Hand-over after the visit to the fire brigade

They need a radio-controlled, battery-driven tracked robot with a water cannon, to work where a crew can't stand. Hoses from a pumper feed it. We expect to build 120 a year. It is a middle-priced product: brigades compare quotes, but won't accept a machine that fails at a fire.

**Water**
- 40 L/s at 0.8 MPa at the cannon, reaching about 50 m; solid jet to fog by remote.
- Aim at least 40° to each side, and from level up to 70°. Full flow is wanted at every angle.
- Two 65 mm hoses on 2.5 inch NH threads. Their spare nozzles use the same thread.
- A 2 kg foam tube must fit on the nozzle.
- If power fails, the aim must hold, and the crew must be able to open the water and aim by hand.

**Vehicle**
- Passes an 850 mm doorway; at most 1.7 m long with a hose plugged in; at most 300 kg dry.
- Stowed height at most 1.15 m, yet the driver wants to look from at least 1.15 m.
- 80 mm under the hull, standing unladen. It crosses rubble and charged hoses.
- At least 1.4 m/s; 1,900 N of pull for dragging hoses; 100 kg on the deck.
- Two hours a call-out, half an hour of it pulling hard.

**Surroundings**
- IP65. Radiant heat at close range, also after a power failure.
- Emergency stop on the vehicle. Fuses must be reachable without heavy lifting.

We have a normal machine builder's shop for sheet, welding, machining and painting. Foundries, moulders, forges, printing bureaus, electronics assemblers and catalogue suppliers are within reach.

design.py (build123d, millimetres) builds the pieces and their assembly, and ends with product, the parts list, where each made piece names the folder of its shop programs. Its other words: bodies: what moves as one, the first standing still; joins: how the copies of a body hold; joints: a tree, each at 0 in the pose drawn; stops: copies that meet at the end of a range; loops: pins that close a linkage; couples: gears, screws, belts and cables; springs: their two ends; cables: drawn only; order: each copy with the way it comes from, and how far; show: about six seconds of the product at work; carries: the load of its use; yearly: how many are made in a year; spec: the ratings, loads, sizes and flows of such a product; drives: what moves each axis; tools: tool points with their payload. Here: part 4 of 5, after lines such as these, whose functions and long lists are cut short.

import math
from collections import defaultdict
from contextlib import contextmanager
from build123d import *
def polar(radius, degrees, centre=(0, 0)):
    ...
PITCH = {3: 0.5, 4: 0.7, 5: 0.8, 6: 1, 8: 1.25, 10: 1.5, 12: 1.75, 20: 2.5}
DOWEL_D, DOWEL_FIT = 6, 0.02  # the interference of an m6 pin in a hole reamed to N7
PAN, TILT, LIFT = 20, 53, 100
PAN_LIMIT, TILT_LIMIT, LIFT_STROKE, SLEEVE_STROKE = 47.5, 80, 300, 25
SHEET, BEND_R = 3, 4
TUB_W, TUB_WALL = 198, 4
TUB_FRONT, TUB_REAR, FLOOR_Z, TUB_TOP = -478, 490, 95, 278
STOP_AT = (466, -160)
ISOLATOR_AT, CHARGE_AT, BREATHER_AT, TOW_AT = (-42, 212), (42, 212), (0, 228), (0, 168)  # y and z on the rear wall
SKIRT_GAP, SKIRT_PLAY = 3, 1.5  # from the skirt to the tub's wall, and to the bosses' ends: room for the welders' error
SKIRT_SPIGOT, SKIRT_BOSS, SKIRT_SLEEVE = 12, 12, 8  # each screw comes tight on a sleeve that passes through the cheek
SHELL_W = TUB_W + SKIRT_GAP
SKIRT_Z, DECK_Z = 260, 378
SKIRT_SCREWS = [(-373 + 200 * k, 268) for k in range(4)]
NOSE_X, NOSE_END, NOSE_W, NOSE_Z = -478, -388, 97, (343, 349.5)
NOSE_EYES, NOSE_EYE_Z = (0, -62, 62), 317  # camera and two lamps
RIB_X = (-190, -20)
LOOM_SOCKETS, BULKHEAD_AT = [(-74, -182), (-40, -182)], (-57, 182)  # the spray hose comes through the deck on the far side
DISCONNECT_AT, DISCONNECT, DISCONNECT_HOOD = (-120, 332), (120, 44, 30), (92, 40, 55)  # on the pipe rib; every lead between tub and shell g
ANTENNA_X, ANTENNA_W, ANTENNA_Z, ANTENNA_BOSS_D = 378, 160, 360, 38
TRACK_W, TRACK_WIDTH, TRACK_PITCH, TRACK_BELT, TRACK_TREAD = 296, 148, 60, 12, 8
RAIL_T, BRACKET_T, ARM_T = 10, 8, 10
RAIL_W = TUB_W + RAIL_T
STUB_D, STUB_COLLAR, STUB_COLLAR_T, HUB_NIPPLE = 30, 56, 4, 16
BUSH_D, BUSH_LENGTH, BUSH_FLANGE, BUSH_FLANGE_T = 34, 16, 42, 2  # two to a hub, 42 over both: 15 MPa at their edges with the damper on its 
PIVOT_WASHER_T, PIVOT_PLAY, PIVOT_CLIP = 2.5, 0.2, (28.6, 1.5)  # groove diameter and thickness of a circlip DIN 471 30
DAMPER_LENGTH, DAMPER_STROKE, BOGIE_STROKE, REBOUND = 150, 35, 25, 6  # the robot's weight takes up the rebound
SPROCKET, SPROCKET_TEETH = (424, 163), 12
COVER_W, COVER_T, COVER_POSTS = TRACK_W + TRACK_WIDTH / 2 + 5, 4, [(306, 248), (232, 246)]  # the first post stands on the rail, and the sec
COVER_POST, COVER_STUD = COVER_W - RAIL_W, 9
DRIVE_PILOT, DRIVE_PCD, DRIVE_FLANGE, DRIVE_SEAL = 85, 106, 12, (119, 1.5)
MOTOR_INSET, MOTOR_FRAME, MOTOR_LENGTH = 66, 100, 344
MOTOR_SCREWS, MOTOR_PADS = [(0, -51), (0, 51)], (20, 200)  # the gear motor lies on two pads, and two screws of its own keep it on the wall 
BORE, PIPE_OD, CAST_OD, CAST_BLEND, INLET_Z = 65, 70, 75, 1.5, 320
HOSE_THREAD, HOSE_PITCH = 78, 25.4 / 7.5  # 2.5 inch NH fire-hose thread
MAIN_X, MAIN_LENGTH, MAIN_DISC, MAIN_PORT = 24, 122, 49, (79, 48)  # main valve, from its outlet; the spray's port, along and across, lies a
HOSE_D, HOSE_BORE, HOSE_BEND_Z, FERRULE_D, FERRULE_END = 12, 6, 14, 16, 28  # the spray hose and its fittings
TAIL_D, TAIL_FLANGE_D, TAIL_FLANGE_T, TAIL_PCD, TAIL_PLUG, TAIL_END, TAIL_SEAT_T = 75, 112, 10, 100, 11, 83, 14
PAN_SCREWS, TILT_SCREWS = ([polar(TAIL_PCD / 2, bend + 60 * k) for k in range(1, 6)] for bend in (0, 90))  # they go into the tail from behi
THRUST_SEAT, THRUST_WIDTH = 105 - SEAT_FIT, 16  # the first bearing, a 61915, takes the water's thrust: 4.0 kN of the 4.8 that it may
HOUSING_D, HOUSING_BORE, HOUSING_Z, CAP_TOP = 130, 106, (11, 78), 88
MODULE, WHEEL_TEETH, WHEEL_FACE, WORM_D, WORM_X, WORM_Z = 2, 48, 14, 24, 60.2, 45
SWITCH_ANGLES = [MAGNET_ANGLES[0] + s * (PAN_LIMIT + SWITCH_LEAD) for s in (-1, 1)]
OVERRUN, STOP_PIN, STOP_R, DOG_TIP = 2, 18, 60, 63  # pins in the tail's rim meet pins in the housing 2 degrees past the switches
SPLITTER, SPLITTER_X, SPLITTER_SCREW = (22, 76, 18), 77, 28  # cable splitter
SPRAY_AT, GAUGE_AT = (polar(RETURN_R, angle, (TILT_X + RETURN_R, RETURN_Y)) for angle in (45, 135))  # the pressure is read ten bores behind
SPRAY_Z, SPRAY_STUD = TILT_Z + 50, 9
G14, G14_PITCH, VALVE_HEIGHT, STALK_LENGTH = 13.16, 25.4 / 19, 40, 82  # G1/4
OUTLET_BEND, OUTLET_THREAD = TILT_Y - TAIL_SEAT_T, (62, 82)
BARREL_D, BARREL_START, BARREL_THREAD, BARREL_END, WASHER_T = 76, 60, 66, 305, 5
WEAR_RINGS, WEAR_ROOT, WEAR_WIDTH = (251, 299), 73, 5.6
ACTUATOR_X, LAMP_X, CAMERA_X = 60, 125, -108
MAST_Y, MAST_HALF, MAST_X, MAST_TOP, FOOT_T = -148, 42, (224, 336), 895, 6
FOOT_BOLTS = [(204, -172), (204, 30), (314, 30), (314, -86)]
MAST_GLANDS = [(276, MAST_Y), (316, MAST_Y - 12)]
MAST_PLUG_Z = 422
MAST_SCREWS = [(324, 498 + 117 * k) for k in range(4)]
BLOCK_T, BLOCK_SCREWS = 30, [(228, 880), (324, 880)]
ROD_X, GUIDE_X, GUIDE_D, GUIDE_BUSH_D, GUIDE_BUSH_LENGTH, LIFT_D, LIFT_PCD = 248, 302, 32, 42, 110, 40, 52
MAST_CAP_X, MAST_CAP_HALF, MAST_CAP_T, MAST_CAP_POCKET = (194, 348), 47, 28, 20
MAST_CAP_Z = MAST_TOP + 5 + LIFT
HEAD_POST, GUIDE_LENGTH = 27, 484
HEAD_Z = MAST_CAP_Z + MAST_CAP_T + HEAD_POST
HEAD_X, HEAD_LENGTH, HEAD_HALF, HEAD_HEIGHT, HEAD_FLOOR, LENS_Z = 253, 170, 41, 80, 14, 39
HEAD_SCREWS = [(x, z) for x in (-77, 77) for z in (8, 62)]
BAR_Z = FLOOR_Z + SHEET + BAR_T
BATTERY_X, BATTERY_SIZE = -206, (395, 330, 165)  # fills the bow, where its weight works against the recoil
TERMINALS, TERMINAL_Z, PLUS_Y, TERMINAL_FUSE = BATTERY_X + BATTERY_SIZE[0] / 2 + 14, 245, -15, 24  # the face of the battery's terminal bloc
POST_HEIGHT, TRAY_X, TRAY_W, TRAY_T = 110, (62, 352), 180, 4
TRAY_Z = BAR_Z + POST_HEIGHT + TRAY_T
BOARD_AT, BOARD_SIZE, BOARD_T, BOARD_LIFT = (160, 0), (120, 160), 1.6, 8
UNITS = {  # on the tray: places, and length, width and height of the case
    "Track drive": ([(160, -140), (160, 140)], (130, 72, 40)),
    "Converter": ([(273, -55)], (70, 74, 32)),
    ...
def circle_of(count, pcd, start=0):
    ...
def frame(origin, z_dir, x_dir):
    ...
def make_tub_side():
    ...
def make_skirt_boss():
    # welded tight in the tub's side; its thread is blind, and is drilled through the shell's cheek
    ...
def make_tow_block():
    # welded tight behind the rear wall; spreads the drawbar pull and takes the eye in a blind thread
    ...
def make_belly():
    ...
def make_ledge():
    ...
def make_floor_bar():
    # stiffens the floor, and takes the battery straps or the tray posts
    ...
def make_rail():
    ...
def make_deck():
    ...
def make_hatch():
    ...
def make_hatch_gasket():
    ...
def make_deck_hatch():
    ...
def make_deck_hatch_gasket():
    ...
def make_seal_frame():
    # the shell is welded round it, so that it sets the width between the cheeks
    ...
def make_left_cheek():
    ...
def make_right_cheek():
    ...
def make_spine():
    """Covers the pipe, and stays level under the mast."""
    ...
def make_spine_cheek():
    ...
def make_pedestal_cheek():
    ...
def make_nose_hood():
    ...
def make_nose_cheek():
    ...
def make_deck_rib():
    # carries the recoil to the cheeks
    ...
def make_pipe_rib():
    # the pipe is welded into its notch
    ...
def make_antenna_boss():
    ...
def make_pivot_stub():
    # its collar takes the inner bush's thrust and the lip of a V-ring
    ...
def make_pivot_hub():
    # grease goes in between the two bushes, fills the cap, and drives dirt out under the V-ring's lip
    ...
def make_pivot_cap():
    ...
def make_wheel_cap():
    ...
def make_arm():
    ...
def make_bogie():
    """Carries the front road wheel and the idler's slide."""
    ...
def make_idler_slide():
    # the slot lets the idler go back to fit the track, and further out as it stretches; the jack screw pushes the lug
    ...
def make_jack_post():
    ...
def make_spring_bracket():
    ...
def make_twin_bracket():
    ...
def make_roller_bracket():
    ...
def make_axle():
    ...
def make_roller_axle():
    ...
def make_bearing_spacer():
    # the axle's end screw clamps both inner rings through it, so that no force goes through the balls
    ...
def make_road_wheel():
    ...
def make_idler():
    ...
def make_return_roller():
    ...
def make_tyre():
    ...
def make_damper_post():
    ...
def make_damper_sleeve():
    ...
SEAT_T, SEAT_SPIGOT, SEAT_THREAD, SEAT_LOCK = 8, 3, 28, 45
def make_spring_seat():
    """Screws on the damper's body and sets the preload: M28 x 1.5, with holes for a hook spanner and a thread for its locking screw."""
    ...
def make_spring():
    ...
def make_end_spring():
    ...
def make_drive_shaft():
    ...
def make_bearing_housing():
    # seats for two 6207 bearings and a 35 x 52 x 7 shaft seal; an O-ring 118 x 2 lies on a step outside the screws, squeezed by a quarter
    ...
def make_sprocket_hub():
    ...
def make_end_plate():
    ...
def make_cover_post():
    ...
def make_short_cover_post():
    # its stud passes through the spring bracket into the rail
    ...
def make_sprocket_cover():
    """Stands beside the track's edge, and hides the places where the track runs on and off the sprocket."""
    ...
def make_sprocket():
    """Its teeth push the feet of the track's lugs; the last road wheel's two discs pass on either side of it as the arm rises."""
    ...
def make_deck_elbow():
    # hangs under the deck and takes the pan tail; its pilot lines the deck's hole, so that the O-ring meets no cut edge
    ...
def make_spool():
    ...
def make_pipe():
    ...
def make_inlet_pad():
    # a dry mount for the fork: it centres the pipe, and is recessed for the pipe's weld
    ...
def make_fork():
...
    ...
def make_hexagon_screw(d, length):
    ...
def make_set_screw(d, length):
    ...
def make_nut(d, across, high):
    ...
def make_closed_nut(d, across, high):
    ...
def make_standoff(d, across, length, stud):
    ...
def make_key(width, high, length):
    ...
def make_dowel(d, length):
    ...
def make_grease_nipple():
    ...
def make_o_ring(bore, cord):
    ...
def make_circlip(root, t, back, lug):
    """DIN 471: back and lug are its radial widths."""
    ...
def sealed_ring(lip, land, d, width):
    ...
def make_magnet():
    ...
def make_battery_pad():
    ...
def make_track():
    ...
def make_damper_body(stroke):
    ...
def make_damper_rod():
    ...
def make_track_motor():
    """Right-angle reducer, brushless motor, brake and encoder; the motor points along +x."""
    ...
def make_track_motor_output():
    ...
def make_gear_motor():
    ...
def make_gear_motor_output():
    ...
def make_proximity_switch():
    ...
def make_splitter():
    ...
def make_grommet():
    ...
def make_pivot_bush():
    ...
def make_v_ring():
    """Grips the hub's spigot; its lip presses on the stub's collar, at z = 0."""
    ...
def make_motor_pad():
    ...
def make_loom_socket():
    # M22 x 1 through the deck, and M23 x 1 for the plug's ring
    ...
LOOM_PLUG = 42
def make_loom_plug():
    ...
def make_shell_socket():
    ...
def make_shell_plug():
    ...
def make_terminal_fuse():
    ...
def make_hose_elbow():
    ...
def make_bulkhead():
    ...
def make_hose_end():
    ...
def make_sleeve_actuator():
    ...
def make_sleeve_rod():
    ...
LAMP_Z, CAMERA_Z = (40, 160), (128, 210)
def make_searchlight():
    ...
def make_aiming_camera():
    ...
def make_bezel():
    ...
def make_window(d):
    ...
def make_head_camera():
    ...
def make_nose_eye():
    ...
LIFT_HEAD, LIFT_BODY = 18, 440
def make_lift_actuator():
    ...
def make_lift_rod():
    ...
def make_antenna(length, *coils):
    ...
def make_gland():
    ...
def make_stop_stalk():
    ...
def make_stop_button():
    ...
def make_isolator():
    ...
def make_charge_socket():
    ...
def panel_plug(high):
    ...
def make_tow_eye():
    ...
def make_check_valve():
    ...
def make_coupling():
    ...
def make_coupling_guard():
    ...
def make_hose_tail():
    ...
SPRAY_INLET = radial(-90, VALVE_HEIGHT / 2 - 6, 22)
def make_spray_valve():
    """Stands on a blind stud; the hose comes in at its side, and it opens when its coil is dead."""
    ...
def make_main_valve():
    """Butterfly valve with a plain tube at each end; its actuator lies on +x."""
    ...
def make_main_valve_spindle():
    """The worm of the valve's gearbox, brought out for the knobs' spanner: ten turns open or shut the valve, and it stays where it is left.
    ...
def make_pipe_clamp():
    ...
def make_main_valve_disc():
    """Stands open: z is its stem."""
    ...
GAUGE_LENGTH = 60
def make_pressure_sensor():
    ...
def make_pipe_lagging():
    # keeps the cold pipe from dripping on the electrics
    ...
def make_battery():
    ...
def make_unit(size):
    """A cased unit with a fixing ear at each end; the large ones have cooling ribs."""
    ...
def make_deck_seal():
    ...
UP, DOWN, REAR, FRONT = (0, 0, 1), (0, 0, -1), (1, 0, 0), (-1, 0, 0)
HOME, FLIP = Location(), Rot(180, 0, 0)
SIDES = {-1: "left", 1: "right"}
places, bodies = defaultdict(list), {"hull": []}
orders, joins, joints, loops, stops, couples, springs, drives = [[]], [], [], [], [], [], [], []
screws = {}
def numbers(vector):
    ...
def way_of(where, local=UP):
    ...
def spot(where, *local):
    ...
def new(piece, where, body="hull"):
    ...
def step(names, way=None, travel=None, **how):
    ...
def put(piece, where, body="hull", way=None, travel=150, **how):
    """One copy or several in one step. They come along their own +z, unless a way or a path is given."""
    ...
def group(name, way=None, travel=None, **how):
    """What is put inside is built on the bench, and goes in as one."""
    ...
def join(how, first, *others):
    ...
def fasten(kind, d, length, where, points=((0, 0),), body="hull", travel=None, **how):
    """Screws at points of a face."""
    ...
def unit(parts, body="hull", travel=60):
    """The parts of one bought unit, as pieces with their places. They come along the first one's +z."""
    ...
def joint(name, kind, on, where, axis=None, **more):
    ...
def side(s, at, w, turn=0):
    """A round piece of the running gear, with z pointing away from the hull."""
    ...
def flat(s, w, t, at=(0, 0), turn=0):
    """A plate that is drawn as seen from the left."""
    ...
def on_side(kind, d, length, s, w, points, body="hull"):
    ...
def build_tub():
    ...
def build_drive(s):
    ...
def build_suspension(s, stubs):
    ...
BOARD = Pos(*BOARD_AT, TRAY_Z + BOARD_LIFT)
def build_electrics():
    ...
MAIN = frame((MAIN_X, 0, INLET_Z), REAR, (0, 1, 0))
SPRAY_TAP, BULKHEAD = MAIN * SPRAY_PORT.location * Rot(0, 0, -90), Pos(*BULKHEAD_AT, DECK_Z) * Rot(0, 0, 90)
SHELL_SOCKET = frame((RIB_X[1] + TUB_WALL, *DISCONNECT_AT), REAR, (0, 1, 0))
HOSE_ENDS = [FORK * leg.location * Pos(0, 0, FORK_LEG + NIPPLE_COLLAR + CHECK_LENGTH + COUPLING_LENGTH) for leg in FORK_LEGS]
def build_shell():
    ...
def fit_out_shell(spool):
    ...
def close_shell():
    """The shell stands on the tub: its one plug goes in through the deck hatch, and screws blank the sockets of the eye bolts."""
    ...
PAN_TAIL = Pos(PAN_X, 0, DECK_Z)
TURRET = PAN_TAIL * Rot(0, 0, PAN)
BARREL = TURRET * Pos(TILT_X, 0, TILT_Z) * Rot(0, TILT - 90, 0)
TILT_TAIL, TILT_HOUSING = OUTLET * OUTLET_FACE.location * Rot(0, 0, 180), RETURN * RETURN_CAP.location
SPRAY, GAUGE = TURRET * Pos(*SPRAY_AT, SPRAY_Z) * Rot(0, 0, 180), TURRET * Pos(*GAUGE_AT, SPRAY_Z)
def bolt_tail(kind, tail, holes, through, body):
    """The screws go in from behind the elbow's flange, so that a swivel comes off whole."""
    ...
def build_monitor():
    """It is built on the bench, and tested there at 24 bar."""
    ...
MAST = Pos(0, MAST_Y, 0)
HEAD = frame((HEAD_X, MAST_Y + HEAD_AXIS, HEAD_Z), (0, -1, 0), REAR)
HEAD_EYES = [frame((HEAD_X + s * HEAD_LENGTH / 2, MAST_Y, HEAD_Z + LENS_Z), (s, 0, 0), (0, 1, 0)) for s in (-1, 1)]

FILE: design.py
def build_mast():
    with group("column", UP, 60):
        foot, front = put("Mast foot", Pos(0, 0, DECK_Z)), put("Mast front", MAST, travel=40)
        join("weld", foot, front)
        for s in SIDES:
            join("weld", put("Mast side", MAST * flat(s, MAST_INSIDE, SHEET), way=(0, s, 0)), foot, front)
    fasten("Black screw", 8, 20, Pos(0, 0, DECK_Z + FOOT_T), FOOT_BOLTS)
    with group("mast back", REAR, 26):
        back = put("Mast back", MAST)
        for s in SIDES:
            join("weld", back, *put("Back nut", [MAST * side(s, at, MAST_INSIDE - SHEET, 90) * FLIP for at in MAST_SCREWS], travel=10))
        entry = frame((MAST_X[1], MAST_Y, MAST_PLUG_Z), REAR, (0, 1, 0))
        put("Mast plug", entry, travel=20)
        put("Panel nut", entry * Pos(0, 0, -SHEET) * FLIP, travel=30)
    with group("mast block", UP, GUIDE_BUSH_LENGTH + 10):
        top, bush = put("Mast block", MAST * Pos(0, 0, MAST_TOP - BLOCK_T)), put("Guide bush", MAST * Pos(GUIDE_X, 0, MAST_TOP))
        join("press", top, bush)
        join("snap", bush, put("Bush circlip", MAST * Pos(GUIDE_X, 0, MAST_TOP - BLOCK_T - BUSH_CLIP[1]), way=DOWN, travel=GUIDE_BUSH_LENGTH))
    for s in SIDES:
        face = MAST * side(s, (0, 0), MAST_HALF)
        fasten("Button screw", 5, 12, face, [(x, -s * z) for x, z in MAST_SCREWS])
        fasten("Black screw", 5, 12, face, [(x, -s * z) for x, z in BLOCK_SCREWS])
    rod = MAST * Pos(ROD_X, 0, MAST_TOP)
    by = [new("Lift actuator", rod), new("Lift actuator rod", MAST * Pos(ROD_X, 0, MAST_CAP_Z + MAST_CAP_POCKET), "lift")]
    step(by, UP, LIFT_BODY + 20)
    fasten("Cap screw", 4, 20, rod * Pos(0, 0, LIFT_HEAD - 6), circle_of(4, LIFT_PCD, 45))
    put("Mast cap", MAST * Pos(0, 0, MAST_CAP_Z), "lift", travel=60)
    put("Head post", MAST * Pos(ROD_X, 0, HEAD_Z - HEAD_POST), "lift", travel=40)
    put("Guide tube", MAST * Pos(GUIDE_X, 0, HEAD_Z + HEAD_FLOOR - GUIDE_LENGTH), "lift", travel=GUIDE_LENGTH + 10)
    put("Head", HEAD, "lift", UP, 40)
    for (x, _), d in zip(HEAD_SEATS, (13.95, GUIDE_D)):
        fasten("Set screw", 6, 16, HEAD * Pos(x, HEAD_FLOOR / 2, HEAD_AXIS - d / 2 - 16) * FLIP, body="lift", travel=40)
    for where in HEAD_EYES:
        unit([("Head camera", where), ("Head camera window", where * Pos(0, 0, 6))], "lift")
    fasten("Black screw", 8, 16, HEAD * HEAD_CROWN.location, body="lift")
    put("Head cover", HEAD * Pos(0, 0, -SHEET), "lift", (0, 1, 0), 40)
    fasten("Button screw", 4, 10, HEAD * Pos(0, 0, -SHEET) * FLIP, [(x, -y) for x, y in HEAD_SCREWS], "lift")
    joint("lift", "slide", "hull", MAST * Pos(GUIDE_X, 0, MAST_TOP - GUIDE_BUSH_LENGTH / 2), range=[-LIFT, LIFT_STROKE - LIFT])
    drives.append({"joint": "lift", "by": by, "rated": 120, "peak": 150, "speed": 20, "brake": True})


def build_robot():
    # Threads that shake, that carry water or that pass through the hull's skin are set with sealing threadlocker,
    # and the fork, the pan tail, the pivots' caps, the swivels' caps and their gear motors are bedded on flange sealant
    stubs = build_tub()
    sprockets = {s: build_drive(s) for s in SIDES}
    treads = {s: build_suspension(s, stubs[s]) for s in SIDES}
    build_electrics()
    with group("deck shell", UP, 200):
        fit_out_shell(build_shell())
        with group("monitor", UP, 60):
            build_monitor()
        bolt_tail("Cap screw", PAN_TAIL, PAN_SCREWS, SHEET + TAIL_SEAT_T, "hull")
        put("Loom plug", [Pos(*at, DECK_Z) for at in LOOM_SOCKETS], travel=15)
        build_mast()
        for s, piece in zip(SIDES, ("Video antenna", "Control antenna")):
            put(piece, Pos(ANTENNA_X, s * ANTENNA_W, ANTENNA_Z), travel=30)
    for k, s in enumerate(SIDES, 1):
        put("Skirt sleeve", [side(s, at, SHELL_W - SKIRT_PLAY) for at in SKIRT_SCREWS], travel=10)
        on_side("Button screw", 6, 12, s, SHELL_W + SHEET, SKIRT_SCREWS)
        # The track is endless, and travels with its sprocket; it goes on with the idler drawn back, and over the rollers last
        track = put("Track", frame((0, s * TRACK_W, 0), (0, -1, 0), REAR), in_place="wound")
        drive = f"{SIDES[s]} track"
        # 5.7 N m x 25 x 0.9 at 45 A, which gives 2,240 N of pull from both tracks; the drivers are set to 62 A, which makes the peak
        drives.append({"joint": drive, "by": [f"Track motor-{k}", f"Track motor output-{k}"], "rated": 128, "peak": 175, "speed": 720, "brake": True})
        for wheel, tread in treads[s].items():
            couples.append({"follows": wheel, "drive": drive, "between": [tread, sprockets[s]], "belt": track})
        for piece, at, w in zip(("Cover post", "Short cover post"), COVER_POSTS, (RAIL_W, RAIL_W + BRACKET_T)):
            put(piece, side(s, at, w), travel=200)
        put("Sprocket cover", flat(s, COVER_W, COVER_T, SPROCKET), way=(0, s, 0))
        on_side("Button screw", 10, 16, s, COVER_W + COVER_T, COVER_POSTS)
    close_shell()


build_robot()


def copies(piece, shape):
    return [where * shape for where in places[piece]]


def screw_copies(piece):
    kind, d, length = screws[piece]
    if kind == "Set screw":
        return copies(piece, make_set_screw(d, length))
    if kind == "Hexagon screw":
        return copies(piece, make_hexagon_screw(d, length))
    if kind in ("Cap screw", "Black screw"):
        return copies(piece, make_cap_screw(d, length))
    return copies(piece, make_button_screw(d, length, 21.9 if kind == "Flange screw" else 0))


def bearing_ring(bore, d, width, split_d, inner):
    return ring(bore, split_d, width) if inner else ring(split_d + 0.5, d, width)


# ---------------------------------------------------------------- cables; inside the hull

# Rails
#   48 V, 90 A rated, 124 A for seconds, 25 mm2: battery > 125 A fuse on its terminal > isolator > contactor > fuse box
#   48 V, 45 A rated, 62 A for seconds, 10 mm2, twice: 60 A fuse > track drive > the battery's minus
#   48 V, 8 A: the contactor's live stud > 15 A fuse > converter > the fuse box's minus stud > the right drive's minus terminal
#   58 V, 20 A: charge socket > 25 A fuse > the contactor's live stud; with the isolator off the socket is dead
#   24 V, 10 A: converter > board J1 and F1; each supply that leaves the hull has a self-resetting fuse of its own, F2 to F5
#   3.3 V, 0.5 A: board U1 > controller, CAN and inclinometer U10                 5 V, 0.5 A: board U8 > gate driver U9
# Loads and inputs
#   track motors: each from its track drive by three single cores of 10 mm2, brake and encoder by an 8-core lead; the drives hang on CAN at J9 and J10
#   pan and tilt motors, 2.5 A: bridges U4 and U5 and fuses F6 to F9; their encoders and four limit switches: 24 V inputs behind 100k;
#   pressure sensor: 4 to 20 mA behind F10; spray valve: Q1; all by J2, the turret loom and the splitters
#   sleeve actuator, 0.85 A at most: bridge U6; its potentiometer; searchlight: Q2; aiming camera: video to the radio; all by J3 and the nozzle loom, looped through the searchlight
#   lift actuator, 0.64 A at most: bridge U7, and its potentiometer, by J4            head cameras: J5 and the spiral lead
#   nose camera: J7            headlamps: Q3, by J6 and J8            main valve: supply and CAN by J15
#   radio: J11, and a coax to each antenna     stop button: J12, in series with the four bridges, the main valve and the contactor's coil (J13, Q4);
#   with the button pressed the track drives are dead, the spring brakes close and the main valve shuts; the spray runs on, a spanner opens the valve, and the knobs aim the jet
# J2 to J8, J15 and both coax reach the deck shell through its one plug, and the two looms reach the monitor through the sockets on the deck.

cables = []
PLUGS = {  # places on the board
    "J1": (44, 50), "J2": (-44, -50), "J3": (-44, -15), "J4": (44, -63), "J5": (44, -46), "J6": (-44, 14), "J7": (-44, 30), "J8": (-44, 44),
    "J9": (0, -72), "J10": (0, 72), "J11": (44, -22), "J12": (30, -2), "J13": (30, -20), "J15": (31, -36),
}


def laid(d, corners, body="hull", where=HOME):
    """The points of a cable that is laid: straights, and bends of 3.3 diameters' radius at the corners."""
    corners = [(where * Pos(corner)).position for corner in corners]
    ways = [(b - a).normalized() for a, b in zip(corners, corners[1:])]
    points = [(corners[0], ways[0])]
    for corner, a, b in zip(corners[1:], ways, ways[1:]):
        back = 3.3 * d * math.tan(math.radians(a.get_angle(b) / 2))
        points += [(corner - a * back, a), (corner + b * back, b)]
    points.append((corners[-1], ways[-1]))
    return [[body, numbers(point), numbers(way)] for point, way in points]


def hanging(body, where, point, way):
    return [[body, spot(where, *point), way_of(where, Vector(way).normalized())]]


def cable(d, *stretches, finish="black rubber"):
    cables.append({"d": d, "finish": finish, "through": [point for stretch in stretches for point in stretch]})


def lead(d, *corners, body="hull", where=HOME, finish="black rubber"):
    cable(d, laid(d, corners, body, where), finish=finish)


def plug(name, z):
    """Up from a plug of the board."""
    x, y, top = spot(BOARD, *PLUGS[name], BOARD_T)
    return (x, y, top), (x, y, z)


def hood(row, column):
    """Into the back of the shell's plug."""
    return spot(SHELL_SOCKET, 38 - 18 * column, 20 * row - 10, DISCONNECT[2] + DISCONNECT_HOOD[2])


def to_hood(d, row, column, x, *corners):
    """A lead of the tub; it turns back at x, which gives the plug its slack."""
    end = hood(row, column)
    lead(d, *corners, (x, *end[1:]), end)


def forward(y):
    """Out of the front of the shell's socket, under the pipe rib."""
    return RIB_X[1] + TUB_WALL, y, DISCONNECT_AT[1] - 13


def aft(row, column, x):
    """Out of the bottom of the shell's socket, and along the left cheek as far as x."""
    start, y, z = 6 - 14 * row, -168 - 8 * column, 293 - 7 * row
    return (start, y, DISCONNECT_AT[1] - DISCONNECT[1] / 2), (start, y, z), (x, y, z)


def lay_power():
    red, fuse = "#c8202a rubber", TERMINALS + TERMINAL_FUSE / 2
    isolator, motor, drive = TUB_REAR - 42, SPROCKET[0] - MOTOR_LENGTH, (95, 238)
    lead(11, (fuse, PLUS_Y, TERMINAL_Z - TERMINAL_FUSE / 2), (fuse, PLUS_Y, 150), (335, -48, 150), (390, -48, 212), (isolator, -48, 212), finish=red)
    lead(11, (isolator, -36, 212), (405, -36, 212), (355, 30, 234), (295, 30, 234), finish=red)
    lead(11, (274, 65, 236), (274, 106, 236), finish=red)
    lead(7, (287, 65, 236), (287, 106, 236), finish=red)
    lead(7, (265, 114, 240), (231, 114, 240), (231, -60, 246), (214, -82, 246), (214, -104, 246), finish=red)
    lead(7, (265, 126, 238), (225, 126, 238), finish=red)
    lead(6, (TUB_REAR - 28, *CHARGE_AT), (425, *CHARGE_AT), (425, 155, 240), (335, 155, 236))
    lead(4, (322, 106, 244), (322, -40, 244), (308, -40, 244), finish=red)
    lead(6, (225, 138, 238), (265, 138, 238))
    lead(6, *plug("J1", 274), (250, -30, 274), (250, -30, TRAY_Z + 32))
    for s, name, minus, turn in zip(SIDES, ("J9", "J10"), (8, 22), (50, 32)):
        x, z = drive
        lead(7, (TERMINALS, minus, z), (turn, minus, z), (62, s * 110, z), (x, s * 110, z))
        for d, y in ((7, 120), (7, 129), (7, 138), (6, 150)):
            lead(d, (x, s * y, z), (35, s * y, z), (35, s * y, SPROCKET[1]), (motor, s * y, SPROCKET[1]))
        lead(4, *plug(name, 252), (BOARD_AT[0], s * 104, 252))


def lay_signals():
    lead(4, *plug("J13", 258), (228, 41, 257), (249, 41, 257))
    lead(5, *plug("J12", 274), (245, -85, 278), (385, -105, 258), (420, STOP_AT[1], 234), (STOP_AT[0] - 10, STOP_AT[1], 234))
    lead(5, *plug("J11", 260), (280, -122, 266), (280, -122, TRAY_Z + 26))
    to_hood(9, 0, 0, 155, *plug("J2", 272))
    to_hood(7, 0, 1, 178, *plug("J3", 261), (178, -62, 264))
    for k, name in enumerate(("J6", "J7", "J8")):
        lane = 130 + 8 * k
        to_hood(5, 0, k + 2, lane + 20, *plug(name, 251), (lane, 14 * k - 8, 251), (lane, -80, 251))
    to_hood(6, 1, 0, 191, *plug("J15", 258), (191, -82, 290))
    to_hood(5, 1, 1, 204, *plug("J5", 272), (204, -100, 302))
    to_hood(5, 1, 2, 204, *plug("J4", 255), (204, -118, 290))
    for column in (3, 4):
        y = hood(1, column)[1]
        to_hood(4, 1, column, 215, (300, y, TRAY_Z + 26), (300, y, 276))


def lay_shell():
    left, right = ([(ANTENNA_X, s * ANTENNA_W, z) for z in (286, ANTENNA_Z - 16)] for s in SIDES)
    lead(4, *aft(1, 1, 340), *left)
    lead(4, *aft(1, 0, 330), (400, -60, 272), (400, 60, 272), *right)
    for k, y in enumerate(sorted(NOSE_EYES)):
        start = forward(12 * k - 140)
        lead(5, start, (20 * k - 330, *start[1:]), (-390, y, NOSE_EYE_Z), (NOSE_X + 42, y, NOSE_EYE_Z))
    for d, y, at in zip((9, 7), (-158, -174), LOOM_SOCKETS):
        lead(d, forward(y), (*at, forward(y)[2]), (*at, DECK_Z - 24))
    lead(6, forward(-84), (-37, *forward(-84)[1:]), (-37, -50, 365), (-37, 50, 365), (-37, 100, INLET_Z), spot(MAIN, 100, 0, MAIN_DISC - 42))


def lay_spray_hose():
    # Braided PTFE hose, DN8, from ahead of the main valve to the spray valve. Outside it wears fire sleeve, and bows out with slack for the whole of pan
    tap = spot(SPRAY_TAP, FERRULE_END, 0, HOSE_BEND_Z)
    lead(HOSE_D, tap, (*tap[:2], 252), (25, 70, 252), (10, 150, 304), (*BULKHEAD_AT, 304), spot(BULKHEAD, 0, 0, -FERRULE_END))
    cable(HOSE_D, hanging("hull", BULKHEAD, (FERRULE_END, 0, HOSE_BEND_Z), REAR),
          hanging("hull", HOME, (-85, 305, 405), (-0.6, 0.8, 0.3)), hanging("hull", HOME, (-190, 352, 470), (-0.6, 0.1, 0.8)),
          hanging("hull", HOME, (-192, 345, 565), (0.4, -0.4, 0.8)), hanging("pan", SPRAY * SPRAY_INLET.location, (0, 0, FERRULE_END), DOWN))


def lay_mast():
    first, second = MAST_GLANDS
    base, outlet = 436, DECK_Z + 25
    lead(5, *aft(0, 0, first[0]), (*first, 335), (*first, outlet + 9), (ROD_X, MAST_Y, base), (ROD_X, MAST_Y, MAST_TOP - LIFT_BODY))
    mouth, coil, turns = HEAD_Z + HEAD_FLOOR - GUIDE_LENGTH, 20, 4
    rise, spiral = (mouth - 60 - base) / turns, []
    for k in range(4 * turns + 1):
        lean = rise if 0 < k < 4 * turns else 4 * rise
        spiral += hanging("hull", MAST, (*polar(coil, 90 * k, (GUIDE_X - 3, 0)), base + rise * k / 4), (*polar(math.tau * coil, 90 * k + 90), lean))
    cable(5, laid(5, [*aft(0, 1, second[0]), (*second, 335), (*second, outlet)]), spiral,
          laid(5, [(GUIDE_X, 0, mouth), (GUIDE_X, 0, HEAD_Z + LENS_Z - 15)], "lift", MAST))
    lead(5, *(spot(eye, 0, 0, -48) for eye in HEAD_EYES), body="lift")


def lay_monitor():
    # Both looms wear silicone fire sleeve, and bow out sideways with slack for the whole of pan and tilt
    turret, nozzle = (hanging("hull", HOME, (*at, DECK_Z + LOOM_PLUG), UP) for at in LOOM_SOCKETS)
    cable(10, turret, hanging("hull", HOME, (-98, -232, 466), (-0.7, -0.7, 0.1)),
          hanging("hull", HOME, (-180, -226, 456), (-0.5, 0.9, 0)),
          hanging("pan", TURRET, (-112, -30, 80), (-0.4, 1, 0)), hanging("pan", TILT_HOUSING, (SPLITTER_X, 0, HOUSING_Z[0] - SPLITTER[2]), UP))
    cable(10, nozzle, hanging("hull", HOME, (-32, -236, 515), (0.1, -0.1, 1)),
          hanging("hull", HOME, (-24, -180, 568), (0, 1, 0.1)), hanging("pan", TURRET, (62, -98, 205), (0.1, 0.9, 0.4)),
          hanging("tilt", BARREL, (LAMP_X, 0, LAMP_Z[0] - 10), UP))

    low, high, end = HOUSING_Z[0] - 9, HOUSING_Z[1] + 9, SPLITTER[1] / 2
    first, second = ([(*polar(r, angle), WORM_Z) for r in (HOUSING_D / 2 + 10, 92)] for angle in SWITCH_ANGLES)
    for corners in ([(84, end, low), (84, 70, low), (WORM_X, 120, low), (WORM_X, 120, WORM_Z - 21)],
                    [*first, (*first[1][:2], low), (76, 80, low), (76, end, low)],
                    [*second, (*second[1][:2], low), (-45, 68, low), (68, 68, low), (68, end, low)]):
        lead(4, *corners, body="pan", where=TILT_HOUSING)
    link = [spot(TURRET.inverse() * TILT_HOUSING, SPLITTER_X, y, low) for y in (-end, -end - 26)]
    lead(6, *link, (-20, 69, 62), (25, 69, high), (72, 69, high), (72, end, high), body="pan", where=TURRET)
    valve = (SPRAY_AT[1], SPRAY_Z + VALVE_HEIGHT / 2)
    for corners in ([(SPLITTER_X, -end, high), (WORM_X, -100, high), (WORM_X, -100, WORM_Z + 21)],
                    [*first, (*first[1][:2], high), (83, 89, high), (83, end, high)],
                    [*second, (-72, 70, 22), (10, 104, 16), (106, 96, 16), (106, 20, high), (88, 20, high)],
                    [(SPRAY_AT[0] - 46, *valve), (-6, *valve), (9, 152, 212), (9, 152, 92), (114, 110, 92), (114, 0, high), (88, 0, high)],
                    [(*GAUGE_AT, SPRAY_Z + GAUGE_LENGTH), (*GAUGE_AT, 284), (0, 160, 284), (0, 160, 84), (122, 116, 84), (122, -10, high), (88, -10, high)]):
        lead(4, *corners, body="pan", where=TURRET)
    lead(5, (LAMP_X, -35, 110), (LAMP_X, -56, 110), (0, -54, 152), (CAMERA_X, -56, 160), (CAMERA_X, -36, 160), body="tilt", where=BARREL)
    lead(5, (LAMP_X, 35, 110), (LAMP_X, 53, 110), (ACTUATOR_X, 53, 160), (ACTUATOR_X, 23, 160), body="tilt", where=BARREL)


def hang_lanyards():
    """A sheathed steel rope keeps each coupling with its check valve."""
    for s, end in zip(SIDES, HOSE_ENDS):
        loop = [((46, 0, -228), (1, 0, 0.4)), ((70, s * 35, -160), (0, s * 0.5, 1)), ((0, s * 58, -98), (-1, 0, 0.2)),
                ((-60, s * 16, -80), (-0.2, -s * 0.7, 0.7)), ((-52, 0, -46), (0.7, 0, 0.7))]
        cable(3, *(hanging("hull", end, point, way) for point, way in loop), finish="#e6e6e6 plastic")


lay_power()
lay_signals()
lay_shell()
lay_spray_hose()
lay_mast()
lay_monitor()
hang_lanyards()


if __name__ == "__main__":
    assembly = Compound(children=[
        *copies("Belly", make_belly()),  # Belly
        *copies("Ledge", make_ledge()),  # Ledge
        *copies("Floor bar", make_floor_bar()),  # Floor bar
        *copies("Tow block", make_tow_block()),  # Tow block
        *copies("Tub side", make_tub_side()),  # Tub side
        *copies("Skirt boss", make_skirt_boss()),  # Skirt boss
        *copies("Skirt sleeve", ring(6.2, SKIRT_SLEEVE, SHEET + SKIRT_PLAY)),  # Skirt sleeve
        *copies("Rail", make_rail()),  # Rail
        *copies("Pivot stub", make_pivot_stub()),  # Pivot stub
        *copies("Stub seal", ring(20.7, 28, 1.5)),  # Stub seal
        *copies("Stub nut", make_nut(20, 30, 10)),  # Stub nut
        *copies("Motor pad", make_motor_pad()),  # Motor pad
        *copies("Track motor", make_track_motor()),  # Track motor
        *copies("Track motor output", make_track_motor_output()),  # Track motor output
        *copies("Drive shaft", make_drive_shaft()),  # Drive shaft
        *copies("Drive bearing inner", bearing_ring(35, 72, 17, 46.9, True)),  # Drive bearing inner
        *copies("Drive bearing outer", bearing_ring(35, 72, 17, 46.9, False)),  # Drive bearing outer
        *copies("Bearing housing", make_bearing_housing()),  # Bearing housing
        *copies("Shaft seal", ring(35, 52, 7)),  # Shaft seal
        *copies("Drive key", make_key(8, 7, 36)),  # Drive key
        *copies("Housing O-ring", make_o_ring(118.6, 2)),  # Housing O-ring
        *copies("Screw seal", ring(8.7, 14, 1)),  # Screw seal

        *copies("Sprocket hub", make_sprocket_hub()),  # Sprocket hub
        *copies("Sprocket", make_sprocket()),  # Sprocket
        *copies("End plate", make_end_plate()),  # End plate
        *copies("Cover post", make_cover_post()),  # Cover post
        *copies("Short cover post", make_short_cover_post()),  # Short cover post
        *copies("Sprocket cover", make_sprocket_cover()),  # Sprocket cover
        *copies("Twin bracket", make_twin_bracket()),  # Twin bracket
        *copies("Spring bracket", make_spring_bracket()),  # Spring bracket
        *copies("Roller bracket", make_roller_bracket()),  # Roller bracket
        *copies("Roller axle", make_roller_axle()),  # Roller axle
        *copies("Return roller", make_return_roller()),  # Return roller
        *copies("Wheel bearing inner", bearing_ring(17, 35, 10, 22.8, True)),  # Wheel bearing inner
        *copies("Wheel bearing outer", bearing_ring(17, 35, 10, 22.8, False)),  # Wheel bearing outer
        *copies("Bearing spacer", make_bearing_spacer()),  # Bearing spacer
        *copies("Wheel cap", make_wheel_cap()),  # Wheel cap
        *copies("Bogie", make_bogie()),  # Bogie
        *copies("Axle", make_axle()),  # Axle
        *copies("Jack post", make_jack_post()),  # Jack post
        *copies("Idler slide", make_idler_slide()),  # Idler slide
        *copies("Pivot hub", make_pivot_hub()),  # Pivot hub
        *copies("Pivot bush", make_pivot_bush()),  # Pivot bush
        *copies("Pivot washer", ring(STUB_D, BUSH_FLANGE, PIVOT_WASHER_T)),  # Pivot washer
        *copies("Pivot circlip", make_circlip(*PIVOT_CLIP, 3.5, 5)),  # Pivot circlip
        *copies("V-ring", make_v_ring()),  # V-ring
        *copies("Pivot cap", make_pivot_cap()),  # Pivot cap
        *copies("Damper post", make_damper_post()),  # Damper post
        *copies("Damper sleeve", make_damper_sleeve()),  # Damper sleeve
        *copies("Bogie damper body", make_damper_body(BOGIE_STROKE)),  # Bogie damper body
        *copies("Bogie damper rod", make_damper_rod()),  # Bogie damper rod
        *copies("Spring", make_spring()),  # Spring
        *copies("End spring", make_end_spring()),  # End spring
        *copies("Spring seat", make_spring_seat()),  # Spring seat
        *copies("Idler", make_idler()),  # Idler
        *copies("Road wheel", make_road_wheel()),  # Road wheel
        *copies("Tyre", make_tyre()),  # Tyre
        *copies("Arm", make_arm()),  # Arm
        *copies("Damper body", make_damper_body(DAMPER_STROKE)),  # Damper body
        *copies("Damper rod", make_damper_rod()),  # Damper rod
        *copies("Tow eye", make_tow_eye()),  # Tow eye
        *copies("Isolator", make_isolator()),  # Isolator
        *copies("Panel nut", make_nut(22, 27, 4)),  # Panel nut
        *copies("Charge socket", make_charge_socket()),  # Charge socket
        *copies("Breather", panel_plug(12)),  # Breather
        *copies("Drain", panel_plug(4)),  # Drain
        *copies("Stop switch", make_stop_stalk()),  # Stop switch
        *copies("Stop button", make_stop_button()),  # Stop button
        *copies("Battery", make_battery()),  # Battery
        *copies("Battery pad", make_battery_pad()),  # Battery pad
        *copies("Battery strap", make_battery_strap()),  # Battery strap
        *copies("Terminal fuse", make_terminal_fuse()),  # Terminal fuse
        *copies("Tray post", make_standoff(6, 10, POST_HEIGHT, 7)),  # Tray post
        *copies("Tray", make_tray()),  # Tray
        *copies("Grommet", make_grommet()),  # Grommet
        *copies("Board post", make_standoff(3, 5.5, BOARD_LIFT, 5)),  # Board post
        *copies("Control board", make_control_board()),  # Control board
        *copies("Track drive", make_unit(UNITS["Track drive"][1])),  # Track drive
        *copies("Converter", make_unit(UNITS["Converter"][1])),  # Converter
        *copies("Radio", make_unit(UNITS["Radio"][1])),  # Radio
        *copies("Contactor", make_unit(UNITS["Contactor"][1])),  # Contactor
        *copies("Fuse", make_unit(UNITS["Fuse"][1])),  # Fuse
        *copies("Deck seal", make_deck_seal()),  # Deck seal
        *copies("Deck", make_deck()),  # Deck
        *copies("Deck rib", make_deck_rib()),  # Deck rib
        *copies("Pipe rib", make_pipe_rib()),  # Pipe rib
        *copies("Spine", make_spine()),  # Spine
        *copies("Mast nut", make_closed_nut(8, 14, 16)),  # Mast nut
        *copies("Nose hood", make_nose_hood()),  # Nose hood
        *copies("Spine cheek", make_spine_cheek()),  # Spine cheek
        *copies("Pedestal cheek", make_pedestal_cheek()),  # Pedestal cheek
        *copies("Seal frame", make_seal_frame()),  # Seal frame
        *copies("Hatch nut", make_closed_nut(5, 12, 12)),  # Hatch nut
        *copies("Hatch gasket", make_hatch_gasket()),  # Hatch gasket
        *copies("Hatch", make_hatch()),  # Hatch
        *copies("Deck hatch gasket", make_deck_hatch_gasket()),  # Deck hatch gasket
        *copies("Deck hatch", make_deck_hatch()),  # Deck hatch
        *copies("Sling nut", make_closed_nut(10, 19, 18)),  # Sling nut
        *copies("Shell socket", make_shell_socket()),  # Shell socket
        *copies("Shell plug", make_shell_plug()),  # Shell plug
        *copies("Loom socket", make_loom_socket()),  # Loom socket
        *copies("Loom plug", make_loom_plug()),  # Loom plug
        *copies("Nose cheek", make_nose_cheek()),  # Nose cheek
        *copies("Left cheek", make_left_cheek()),  # Left cheek
        *copies("Right cheek", make_right_cheek()),  # Right cheek
        *copies("Antenna boss", make_antenna_boss()),  # Antenna boss
        *copies("Deck elbow", make_deck_elbow()),  # Deck elbow
        *copies("Pipe", make_pipe()),  # Pipe
        *copies("Spool", make_spool()),  # Spool
        *copies("Main valve", make_main_valve()),  # Main valve
        *copies("Main valve disc", make_main_valve_disc()),  # Main valve disc
        *copies("Main valve spindle", make_main_valve_spindle()),  # Main valve spindle
        *copies("Hose elbow", make_hose_elbow()),  # Hose elbow
        *copies("Bulkhead", make_bulkhead()),  # Bulkhead
        *copies("Hose end", make_hose_end()),  # Hose end
        *copies("Pressure sensor", make_pressure_sensor()),  # Pressure sensor
        *copies("Pipe clamp", make_pipe_clamp()),  # Pipe clamp
        *copies("Pipe lagging", make_pipe_lagging()),  # Pipe lagging
        *copies("Inlet pad", make_inlet_pad()),  # Inlet pad
        *copies("Fork", make_fork()),  # Fork
        *copies("Nipple", make_nipple()),  # Nipple
        *copies("Check valve", make_check_valve()),  # Check valve
        *copies("Hose tail", make_hose_tail()),  # Hose tail
        *copies("Coupling guard", make_coupling_guard()),  # Coupling guard
        *copies("Hose coupling", make_coupling()),  # Hose coupling
        *copies("Nose camera", make_nose_eye()),  # Nose camera
        *copies("Nose camera window", make_window(26)),  # Nose camera window
        *copies("Nose nut", make_nut(24, 32, 8)),  # Nose nut
        *copies("Headlamp", make_nose_eye()),  # Headlamp
        *copies("Headlamp window", make_window(26)),  # Headlamp window
        *copies("Gland", make_gland()),  # Gland
        *copies("Gland nut", make_nut(16, 19, 3)),  # Gland nut
        *copies("Video antenna", make_antenna(600, (160, 28), (395, 34))),  # Video antenna
        *copies("Control antenna", make_antenna(680, (322, 34))),  # Control antenna
        *copies("Swivel tail", make_swivel_tail()),  # Swivel tail
        *copies("O-ring", make_o_ring(70, 3)),  # O-ring
        *copies("Swivel housing", make_swivel_housing()),  # Swivel housing
        *copies("Stop pin", make_dowel(DOWEL_D, STOP_PIN)),  # Stop pin
        *copies("Grease nipple", make_grease_nipple()),  # Grease nipple
        *copies("Thrust bearing inner", bearing_ring(75, 105, THRUST_WIDTH, 85, True)),  # Thrust bearing inner
        *copies("Thrust bearing outer", sealed_ring(85.5, 96, 105, THRUST_WIDTH)),  # Thrust bearing outer
        *copies("Swivel bearing inner", bearing_ring(75, 95, 10, 83.4, True)),  # Swivel bearing inner
        *copies("Swivel bearing outer", sealed_ring(83.9, 89, 95, 10)),  # Swivel bearing outer
        *copies("Swivel key", make_key(6, 4, 18)),  # Swivel key
        *copies("Worm wheel", make_worm_wheel()),  # Worm wheel
        *copies("Magnet", make_magnet()),  # Magnet
        *copies("Circlip", make_circlip(72, CLIP_T, 7, 8.4)),  # Circlip
        *copies("Worm", make_worm()),  # Worm
        *copies("Worm bearing inner", bearing_ring(12, 32, 10, 18.4, True)),  # Worm bearing inner
        *copies("Worm bearing outer", bearing_ring(12, 32, 10, 18.4, False)),  # Worm bearing outer
        *copies("Worm cap", make_worm_cap()),  # Worm cap
        *copies("Worm seal", ring(9.9, 22, 7)),  # Worm seal
        *copies("Gear motor", make_gear_motor()),  # Gear motor
        *copies("Gear motor output", make_gear_motor_output()),  # Gear motor output
        *copies("Knob", make_knob()),  # Knob
        *copies("Limit switch", make_proximity_switch()),  # Limit switch
        *copies("Splitter", make_splitter()),  # Splitter
        *copies("Riser elbow", make_riser_elbow()),  # Riser elbow
        *copies("Flange dowel", make_dowel(5, 14)),  # Flange dowel
        *copies("Outlet elbow", make_outlet_elbow()),  # Outlet elbow
        *copies("Return bend", make_return_bend()),  # Return bend
        *copies("Barrel", make_barrel()),  # Barrel
        *copies("Vane", make_vane()),  # Vane
        *copies("Stem", make_stem()),  # Stem
        *copies("Baffle", make_baffle()),  # Baffle
        *copies("Hose washer", ring(BORE, HOSE_THREAD - 0.4, WASHER_T + 0.8)),  # Hose washer
        *copies("Saddle", make_saddle()),  # Saddle
        *copies("Sleeve actuator", make_sleeve_actuator()),  # Sleeve actuator
        *copies("Sleeve actuator rod", make_sleeve_rod()),  # Sleeve actuator rod
        *copies("Searchlight", make_searchlight()),  # Searchlight
        *copies("Searchlight window", make_window(34)),  # Searchlight window
        *copies("Aiming camera", make_aiming_camera()),  # Aiming camera
        *copies("Camera bezel", make_bezel()),  # Camera bezel
        *copies("Aiming camera window", make_window(40)),  # Aiming camera window
        *copies("Barrel O-ring", make_o_ring(70.4, 3)),  # Barrel O-ring
        *copies("Wear ring", ring(WEAR_ROOT, BARREL_D - 0.08, WEAR_WIDTH)),  # Wear ring
        *copies("Sleeve", make_sleeve()),  # Sleeve
        *copies("Yoke", make_yoke()),  # Yoke
        *copies("Spray valve", make_spray_valve()),  # Spray valve
        *copies("Stalk", make_stalk()),  # Stalk
        *copies("Sprinkler", make_sprinkler()),  # Sprinkler
        *copies("Mast foot", make_mast_foot()),  # Mast foot
        *copies("Mast front", make_mast_front()),  # Mast front
        *copies("Mast side", make_mast_side()),  # Mast side
        *copies("Mast back", make_mast_back()),  # Mast back
        *copies("Back nut", make_nut(5, 9, 4)),  # Back nut
        *copies("Mast plug", panel_plug(16)),  # Mast plug
        *copies("Mast block", make_mast_block()),  # Mast block
        *copies("Guide bush", make_guide_bush()),  # Guide bush
        *copies("Bush circlip", make_circlip(*BUSH_CLIP, 4.5, 6.5)),  # Bush circlip
        *copies("Lift actuator", make_lift_actuator()),  # Lift actuator
        *copies("Lift actuator rod", make_lift_rod()),  # Lift actuator rod
        *copies("Mast cap", make_mast_cap()),  # Mast cap
        *copies("Head post", make_head_post()),  # Head post
        *copies("Guide tube", make_guide_tube()),  # Guide tube
        *copies("Head", make_head()),  # Head
        *copies("Head camera", make_head_camera()),  # Head camera
        *copies("Head camera window", make_window(40)),  # Head camera window
        *copies("Head cover", make_head_cover()),  # Head cover
        *copies("Track", make_track()),  # Track
        *screw_copies("Black screw M5x12"),  # Black screw M5x12
        *screw_copies("Black screw M8x16"),  # Black screw M8x16
        *screw_copies("Black screw M8x20"),  # Black screw M8x20
        *screw_copies("Black screw M12x30"),  # Black screw M12x30
        *screw_copies("Hexagon screw M8x70"),  # Hexagon screw M8x70
        *screw_copies("Button screw M4x10"),  # Button screw M4x10
        *screw_copies("Button screw M5x12"),  # Button screw M5x12
        *screw_copies("Button screw M5x16"),  # Button screw M5x16
        *screw_copies("Button screw M5x20"),  # Button screw M5x20
        *screw_copies("Button screw M6x12"),  # Button screw M6x12
        *screw_copies("Button screw M6x22"),  # Button screw M6x22
        *screw_copies("Button screw M6x40"),  # Button screw M6x40
        *screw_copies("Button screw M8x16"),  # Button screw M8x16
        *screw_copies("Button screw M10x16"),  # Button screw M10x16
        *screw_copies("Button screw M10x25"),  # Button screw M10x25
        *screw_copies("Button screw M10x50"),  # Button screw M10x50
        *screw_copies("Cap screw M3x6"),  # Cap screw M3x6
        *screw_copies("Cap screw M4x8"),  # Cap screw M4x8
        *screw_copies("Cap screw M4x16"),  # Cap screw M4x16
        *screw_copies("Cap screw M4x20"),  # Cap screw M4x20
        *screw_copies("Cap screw M6x10"),  # Cap screw M6x10
        *screw_copies("Cap screw M6x16"),  # Cap screw M6x16
        *screw_copies("Cap screw M6x20"),  # Cap screw M6x20
        *screw_copies("Cap screw M6x25"),  # Cap screw M6x25
        *screw_copies("Cap screw M6x40"),  # Cap screw M6x40
        *screw_copies("Cap screw M8x30"),  # Cap screw M8x30
        *screw_copies("Flange screw M10x16"),  # Flange screw M10x16
        *screw_copies("Flange screw M10x25"),  # Flange screw M10x25
        *screw_copies("Set screw M3x6"),  # Set screw M3x6
        *screw_copies("Set screw M5x6"),  # Set screw M5x6
        *screw_copies("Set screw M6x10"),  # Set screw M6x10
        *screw_copies("Set screw M6x16"),  # Set screw M6x16
    ])


# ---------------------------------------------------------------- the product

GREY, BLACK, RED, ANODISED = "#cfcbc9 paint", "#1d1d1f paint", "#c01c2a paint", "#1d1d1f anodised"
S235, S355, C45, SS, ALU = "mild steel S235", "structural steel S355", "steel C45", "stainless steel 304", "aluminium 6061-T6"


def thread(male, d, pitch, z0, z1, at=(0, 0)):
    return {"male": male, "d": d, "pitch": round(pitch, 3), "from": [*at, z0], "to": [*at, z1]}


def port(d, pitch, face, depth):
    """A female thread under the origin of a plane."""
    return {**thread(False, d, pitch, 0, 0), "from": spot(face.location), "to": spot(face.location, 0, 0, -depth)}


def made(material, finish, *names, **more):
    return {name: {"folder": name.lower().replace(" ", "_"), "material": material, "finish": finish, **more} for name in names}


def bought(what, material, finish, grams, **more):
    return {"bought": what, "material": material, "finish": finish, "grams": grams, **more}


def screw_piece(kind, d, length):
    if kind == "Flange screw":
        return bought(f"flanged button head screw ISO 7380-2 M{d}x{length}, A2", SS, "blackened steel", 20, threads=[thread(True, d, PITCH[d], 0, -length)])
    standard = {"Cap screw": "ISO4762", "Black screw": "ISO4762", "Button screw": "ISO7380", "Hexagon screw": "ISO4017", "Set screw": "ISO4026"}[kind]
    return {"bought": f"{standard} M{d}x{length}", "material": SS, "finish": "blackened steel" if kind in ("Black screw", "Hexagon screw") else "stainless steel"}


def pair(what, fixed, moving, material, finishes, grams, fixed_threads=(), moving_threads=()):
    """The fixed and the moving part of one bought unit."""
    return {name: bought(what, material, finish, mass, **({"threads": list(threads)} if threads else {}))
            for name, finish, mass, threads in zip((fixed, moving), finishes, grams, (fixed_threads, moving_threads))}


def glazed(name, what, material, finish, grams, tint, **more):
    """A camera or a lamp, and the window that it comes with."""
    return {name: bought(what, material, finish, grams, **more), name + " window": bought(what, "glass", tint + " glass", 7)}


AIMING = "camera 24 V 3 W with sun shield, IP67"
STEEL = ("bright steel", "bright steel")
BUTTERFLY = "butterfly valve DN65 PN16 with 70 mm tube ends, worm gearbox 40:1 with hand spindle, and servo 24 V 20 W, 30 N m, CAN, that shuts on its capacitor"
COUPLING = "quick hose coupling 65 mm, 2.5 inch NH, with hose tail and rubber guard"
pieces = {
    **made(S235, GREY, "Tub side", "Belly", "Ledge", "Floor bar", "Skirt boss", "Tow block", "Deck", "Left cheek", "Right cheek", "Spine", "Spine cheek", "Nose hood", "Nose cheek", "Deck rib", "Pipe rib",
           "Pedestal cheek", "Seal frame", "Hatch", "Deck hatch"),
    **made(S235, BLACK, "Antenna boss", "Mast foot", "Mast side", "Mast front", "Mast back", "Battery strap", "Sprocket cover"),
    **made(S235, "zinc steel", "Tray"),
    **made(S355, GREY, "Rail"),
    **made(S355, BLACK, "Arm", "Bogie", "Idler slide", "Spring bracket", "Twin bracket", "Roller bracket", "End plate", "Axle", "Roller axle", "Jack post"),
    **made("wear steel 450 HB", BLACK, "Sprocket"),
    **made(C45, "black zinc steel", "Damper post", "Damper sleeve", "Bearing housing", "Sprocket hub", "Bearing spacer"),
    **made(C45, "black zinc steel", "Cover post", threads=[thread(True, 10, 1.5, 0, -COVER_STUD), thread(False, 10, 1.5, COVER_POST, COVER_POST - 25)]),
    **made(C45, "black zinc steel", "Short cover post",
           threads=[thread(True, 10, 1.5, -BRACKET_T, -BRACKET_T - COVER_STUD), thread(False, 10, 1.5, COVER_POST - BRACKET_T, COVER_POST - BRACKET_T - 25)]),
    **made("alloy steel 42CrMo4", "black zinc steel", "Drive shaft"),
    **made("spring steel", BLACK, "Spring", "End spring"),
    **made("rubber NR", "black rubber", "Tyre"),
    **made("rubber EPDM", "black rubber", "Hatch gasket", "Deck hatch gasket"),
    **made(ALU, BLACK, "Pivot hub", "Pivot cap", "Wheel cap", "Road wheel", "Idler", "Return roller", "Worm cap", "Knob", "Saddle", "Mast block", "Mast cap", "Head", "Head cover"),
    **made(ALU, ANODISED, "Sleeve"),
    **made(ALU, ANODISED, "Spring seat", threads=[thread(False, SEAT_THREAD, 1.5, -SEAT_T, SEAT_SPIGOT)]),
    **made(ALU, ANODISED, "Barrel", threads=[thread(False, HOSE_THREAD, HOSE_PITCH, BARREL_THREAD, OUTLET_THREAD[1])]),
    **made(ALU, ANODISED, "Baffle", threads=[thread(False, 10, 1.5, 0, 16.5)]),
    **made(ALU, ANODISED, "Sprinkler", threads=[thread(False, G14, G14_PITCH, 0, 13)]),
    **made(ALU, RED, "Swivel housing"),
    **made(SS, RED, "Fork", "Riser elbow", "Return bend"),
    **made(SS, RED, "Outlet elbow", threads=[{**thread(True, HOSE_THREAD, HOSE_PITCH, 0, 0), "from": [OUTLET_THREAD[0], 0, 0], "to": [OUTLET_THREAD[1], 0, 0]}]),
    **made(SS, GREY, "Inlet pad"),
    **made(SS, "stainless steel", "Deck elbow", "Spool", "Pipe", "Swivel tail", "Vane"),
    **made("stainless steel 420", "stainless steel", "Worm", "Pivot stub"),
    **made(SS, "stainless steel", "Nipple", threads=[thread(True, HOSE_THREAD, HOSE_PITCH, *NIPPLE_THREAD)]),
    **made(SS, "stainless steel", "Stem", threads=[thread(True, 10, 1.5, STEM_LENGTH + 3, STEM_LENGTH + 14)]),
    **made(SS, "stainless steel", "Stalk", threads=[thread(True, G14, G14_PITCH, -10, -3), thread(True, G14, G14_PITCH, STALK_LENGTH + 3, STALK_LENGTH + 10)]),
    **made(SS, BLACK, "Yoke"),
    **made(SS, "blackened steel", "Guide tube"),
    **made(SS, BLACK, "Head post", threads=[thread(True, 10, 1.5, -HEAD_STUD, -4)]),
    **made("phosphor bronze", "bronze", "Worm wheel"),
    **made("acetal (POM)", "black plastic", "Guide bush"),
    **made("FR4", "green", "Control board"),

    **{name: screw_piece(*size) for name, size in screws.items()},
    "Stub nut": {"bought": "ISO4035 M20", "material": SS},
    "Mast nut": bought("closed-end weld nut M8 x 16", "steel", GREY, 16, threads=[thread(False, 8, 1.25, 0, 14)]),
    "Hatch nut": bought("closed-end weld nut M5 x 12", "steel", GREY, 10, threads=[thread(False, 5, 0.8, 0, 10)]),
    "Sling nut": bought("closed-end weld nut M10 x 18", "steel", GREY, 34, threads=[thread(False, 10, 1.5, 0, 16)]),
    "Back nut": bought("weld nut DIN 929 M5", "steel", BLACK, 2, threads=[thread(False, 5, 0.8, 0, 4)]),
    "Stub seal": bought("self-centring bonded seal M20, 20.7 x 28 x 1.5, A2 and NBR", SS, "stainless steel", 3),
    "Screw seal": bought("self-centring bonded seal M8, 8.7 x 14 x 1, A2 and NBR", SS, "stainless steel", 1),
    "Panel nut": bought("panel nut M22 x 1", "brass", "nickel", 8, threads=[thread(False, 22, 1, 0, 4)]),
    "Nose nut": bought("panel nut M24 x 1.5", "brass", "nickel", 28, threads=[thread(False, 24, 1.5, 0, 8)]),
    "Gland": {"bought": "GLAND M16", "finish": "black plastic"},
    "Gland nut": bought("gland lock nut M16 x 1.5", "brass", "nickel", 3, threads=[thread(False, 16, 1.5, 0, 3)]),
    "Pivot washer": bought("support washer DIN 988 30 x 42 x 2.5, hardened", "spring steel", "bright steel", 13),
    "Pivot circlip": bought("circlip DIN 471 30 x 1.5, stainless", "stainless spring steel 301", "stainless steel", 3.3, flexible=True),
    "V-ring": bought("V-ring shaft seal V-40A, NBR", "rubber NBR", "black rubber", 3),
    "Motor pad": {"bought": "FOOT 40x15"},
    "Skirt sleeve": bought("spacer sleeve 6.2 x 8 x 4.5, A2", SS, "stainless steel", 0.7),
    "Tray post": bought("hexagon spacer M6 x 110, male and female", "steel", "zinc steel", 72, threads=[thread(True, 6, 1, 0, -7), thread(False, 6, 1, POST_HEIGHT, POST_HEIGHT - 15)]),
    "Board post": bought("hexagon spacer M3 x 8, male and female", "brass", "nickel", 2, threads=[thread(True, 3, 0.5, 0, -5), thread(False, 3, 0.5, BOARD_LIFT, 1.5)]),
    "Drive key": bought("parallel key DIN 6885 A 8 x 7 x 36", C45, "bright steel", 15),
    "Swivel key": bought("parallel key DIN 6885-3 A 6 x 4 x 18", SS, "stainless steel", 3),
    "Circlip": bought("circlip DIN 471 75 x 2.5, stainless", "stainless spring steel 301", "stainless steel", 25, flexible=True),
    "Bush circlip": bought("circlip DIN 471 42 x 1.75, stainless", "stainless spring steel 301", "stainless steel", 7, flexible=True),
    "Stop pin": bought("dowel pin ISO 8734 6 m6 x 18, hardened stainless", "stainless steel 420", "stainless steel", 4),
    "Flange dowel": bought("dowel pin ISO 8734 5 m6 x 14, hardened stainless", "stainless steel 420", "stainless steel", 2),
    "Grease nipple": bought("grease nipple DIN 71412 A M8 x 1", SS, "stainless steel", 5, threads=[thread(True, 8, 1, 0, -5.5)]),
    "Magnet": bought("rod magnet NdFeB 5 x 8, nickel-plated", "neodymium", "nickel", 1),
    "Pivot bush": bought("flanged bronze bush 30 x 34 x 16, flange 42 x 2, with grease pockets", "phosphor bronze", "bronze", 36),
    "Shaft seal": bought("double-lip shaft seal 35 x 52 x 7, NBR", "rubber NBR", "black rubber", 14),
    "Worm seal": bought("double-lip shaft seal 10 x 22 x 7, NBR", "rubber NBR", "black rubber", 3),
    "Wear ring": bought("PTFE guide strip 5.6 x 1.5, cut to length", "PTFE", "#6b5a3c plastic", 4, flexible=True),
    "O-ring": {"bought": "ORING 70x3", "material": "rubber EPDM"},
    "Housing O-ring": {"bought": "ORING 118x2", "material": "rubber EPDM"},
    "Barrel O-ring": {"bought": "ORING 70x3", "material": "rubber EPDM"},
    "Hose washer": bought("hose washer 2.5 inch, EPDM", "rubber EPDM", "black rubber", 10),
    "Deck seal": bought("self-adhesive closed-cell silicone foam strip 14 x 5", "foam", "black rubber", 60),
    "Pipe lagging": bought("self-adhesive closed-cell insulating tape 50 x 3", "foam", "black rubber", 15),
    "Battery pad": bought("self-adhesive rubber strip 28 x 3, EPDM", "rubber EPDM", "black rubber", 22),
    "Wheel bearing inner": {"bought": "BEARING 6003"}, "Wheel bearing outer": {"bought": "BEARING 6003"},
    "Worm bearing inner": {"bought": "BEARING 6201"}, "Worm bearing outer": {"bought": "BEARING 6201"},
    **pair("ball bearing 6207-2RS, 35 x 72 x 17", "Drive bearing outer", "Drive bearing inner", "bearing steel 100Cr6", STEEL, (190, 100)),
    **pair("ball bearing 61915-2RS, 75 x 105 x 16, stainless", "Thrust bearing outer", "Thrust bearing inner", "stainless steel 420", STEEL, (220, 140)),
    **pair("ball bearing 61815-2RS, 75 x 95 x 10, stainless", "Swivel bearing outer", "Swivel bearing inner", "stainless steel 420", STEEL, (85, 65)),
    **pair("hydraulic damper 156 mm, stroke 35, with bump stop", "Damper body", "Damper rod", "steel", (BLACK, "blackened steel"), (150, 150), [thread(True, SEAT_THREAD, 1.5, 13, 36)]),
    **pair("hydraulic damper 156 mm, stroke 25, with bump stop", "Bogie damper body", "Bogie damper rod", "steel", (BLACK, "blackened steel"), (170, 150), [thread(True, SEAT_THREAD, 1.5, 13, 36)]),
    "Track": bought("steel-corded rubber track belt 148 x 60 x 41 with steel-cored twin-horn lugs, flame-retardant", "rubber CR", "#232323 rubber", 11500),
    **pair("brushless gear motor 48 V 1800 W 3000 rpm, right-angle reducer 25:1, spring brake 8 N m and encoder", "Track motor", "Track motor output", "aluminium",
           ("dark grey paint", "bright steel"), (14200, 700), [thread(False, 8, 1.25, 0, -14, at) for at in circle_of(6, DRIVE_PCD)] + [thread(False, 6, 1, 0, -12, at) for at in MOTOR_SCREWS]),
    **pair("planetary gear motor 24 V 60 W, 200 rpm, 2 N m, with encoder, IP67", "Gear motor", "Gear motor output", "aluminium", (BLACK, "bright steel"), (620, 20)),
    **pair("screw actuator 24 V 12 W, 300 N, stroke 25, with end switches and potentiometer, IP67", "Sleeve actuator", "Sleeve actuator rod", "aluminium", (BLACK, "stainless steel"), (290, 40),
           [thread(False, 6, 1, 0, 14)], [thread(False, 6, 1, 0, -15)]),
    **pair("tubular screw actuator 24 V 12 W, 120 N, stroke 300, with end switches and potentiometer, IP66", "Lift actuator", "Lift actuator rod", "aluminium", (BLACK, "blackened steel"), (1500, 350),
           (), [thread(False, 10, 1.5, 0, -25)]),
    **pair("latching emergency stop switch 22 mm, 24 V 10 A, IP67", "Stop switch", "Stop button", SS, ("stainless steel", "#c8202a plastic"), (190, 25), [thread(True, 22, 1, 0, -12)]),
    "Limit switch": bought("Hall-effect proximity switch M8 x 1, 24 V, NPN", SS, "stainless steel", 12, threads=[thread(True, 8, 1, 0, -13.5)]),
    "Splitter": bought("moulded cable splitter with keyed sockets, 24 V 8 A, IP67", "PA6", "black plastic", 45),
    "Grommet": bought("sealing grommet 36 x 3 for a 26 mm shaft", "rubber EPDM", "black rubber", 6),
    "Loom socket": bought("keyed panel socket M23, 19 poles, 24 V 8 A, IP67", "brass", "#1d1d1f plastic", 60, threads=[thread(True, 22, 1, 0, -12), thread(True, 23, 1, 3, 14)]),
    "Loom plug": bought("keyed cable plug M23, 19 poles, 24 V 8 A, with cord grip, IP67", "brass", "#1d1d1f plastic", 95, threads=[thread(False, 23, 1, 5, 14)]),
    **pair("keyed modular connector with locking lever, 46 poles 24 V 10 A and two coaxial", "Shell socket", "Shell plug", "aluminium", ("grey paint", "grey paint"), (290, 310)),
    "Isolator": bought("battery isolator switch 48 V 150 A, IP67", "PA6", "black plastic", 130, threads=[thread(True, 22, 1, 0, -12)]),
    "Charge socket": bought("charging socket 58 V 20 A with cap, IP67", "zinc", "nickel", 70, threads=[thread(True, 22, 1, 0, -12)]),
    "Breather": bought("membrane breather with burst vent M22 x 1, IP67", "PA6", "black plastic", 12, threads=[thread(True, 22, 1, 0, -9)]),
    "Drain": bought("one-way drain plug M22 x 1, IP66", SS, "stainless steel", 35, threads=[thread(True, 22, 1, 0, -9)]),
    "Mast plug": bought("blanking plug M22 x 1 for a spare cable entry", "PA6", "black plastic", 12, threads=[thread(True, 22, 1, 0, -9)]),
    "Tow eye": bought("eye bolt DIN 580 M12, A2", SS, "stainless steel", 180, threads=[thread(True, 12, 1.75, 0, -20)]),
    "Battery": bought("lithium battery pack 48 V 80 Ah, 160 A peak, with BMS protection and thermistor", "steel", BLACK, 37000,
                      threads=[port(8, 1.25, Plane((TERMINALS - BATTERY_X, PLUS_Y, TERMINAL_Z - BAR_Z), z_dir=REAR), 12)]),
    "Terminal fuse": bought("battery terminal fuse 58 V 125 A, M8, with insulating cover", "PA6", "#c8202a plastic", 45, threads=[thread(True, 8, 1.25, 0, -10)]),
    "Track drive": bought("brushless motor driver 48 V 50 A, 70 A peak, with brake output and CAN", "aluminium", BLACK, 620),
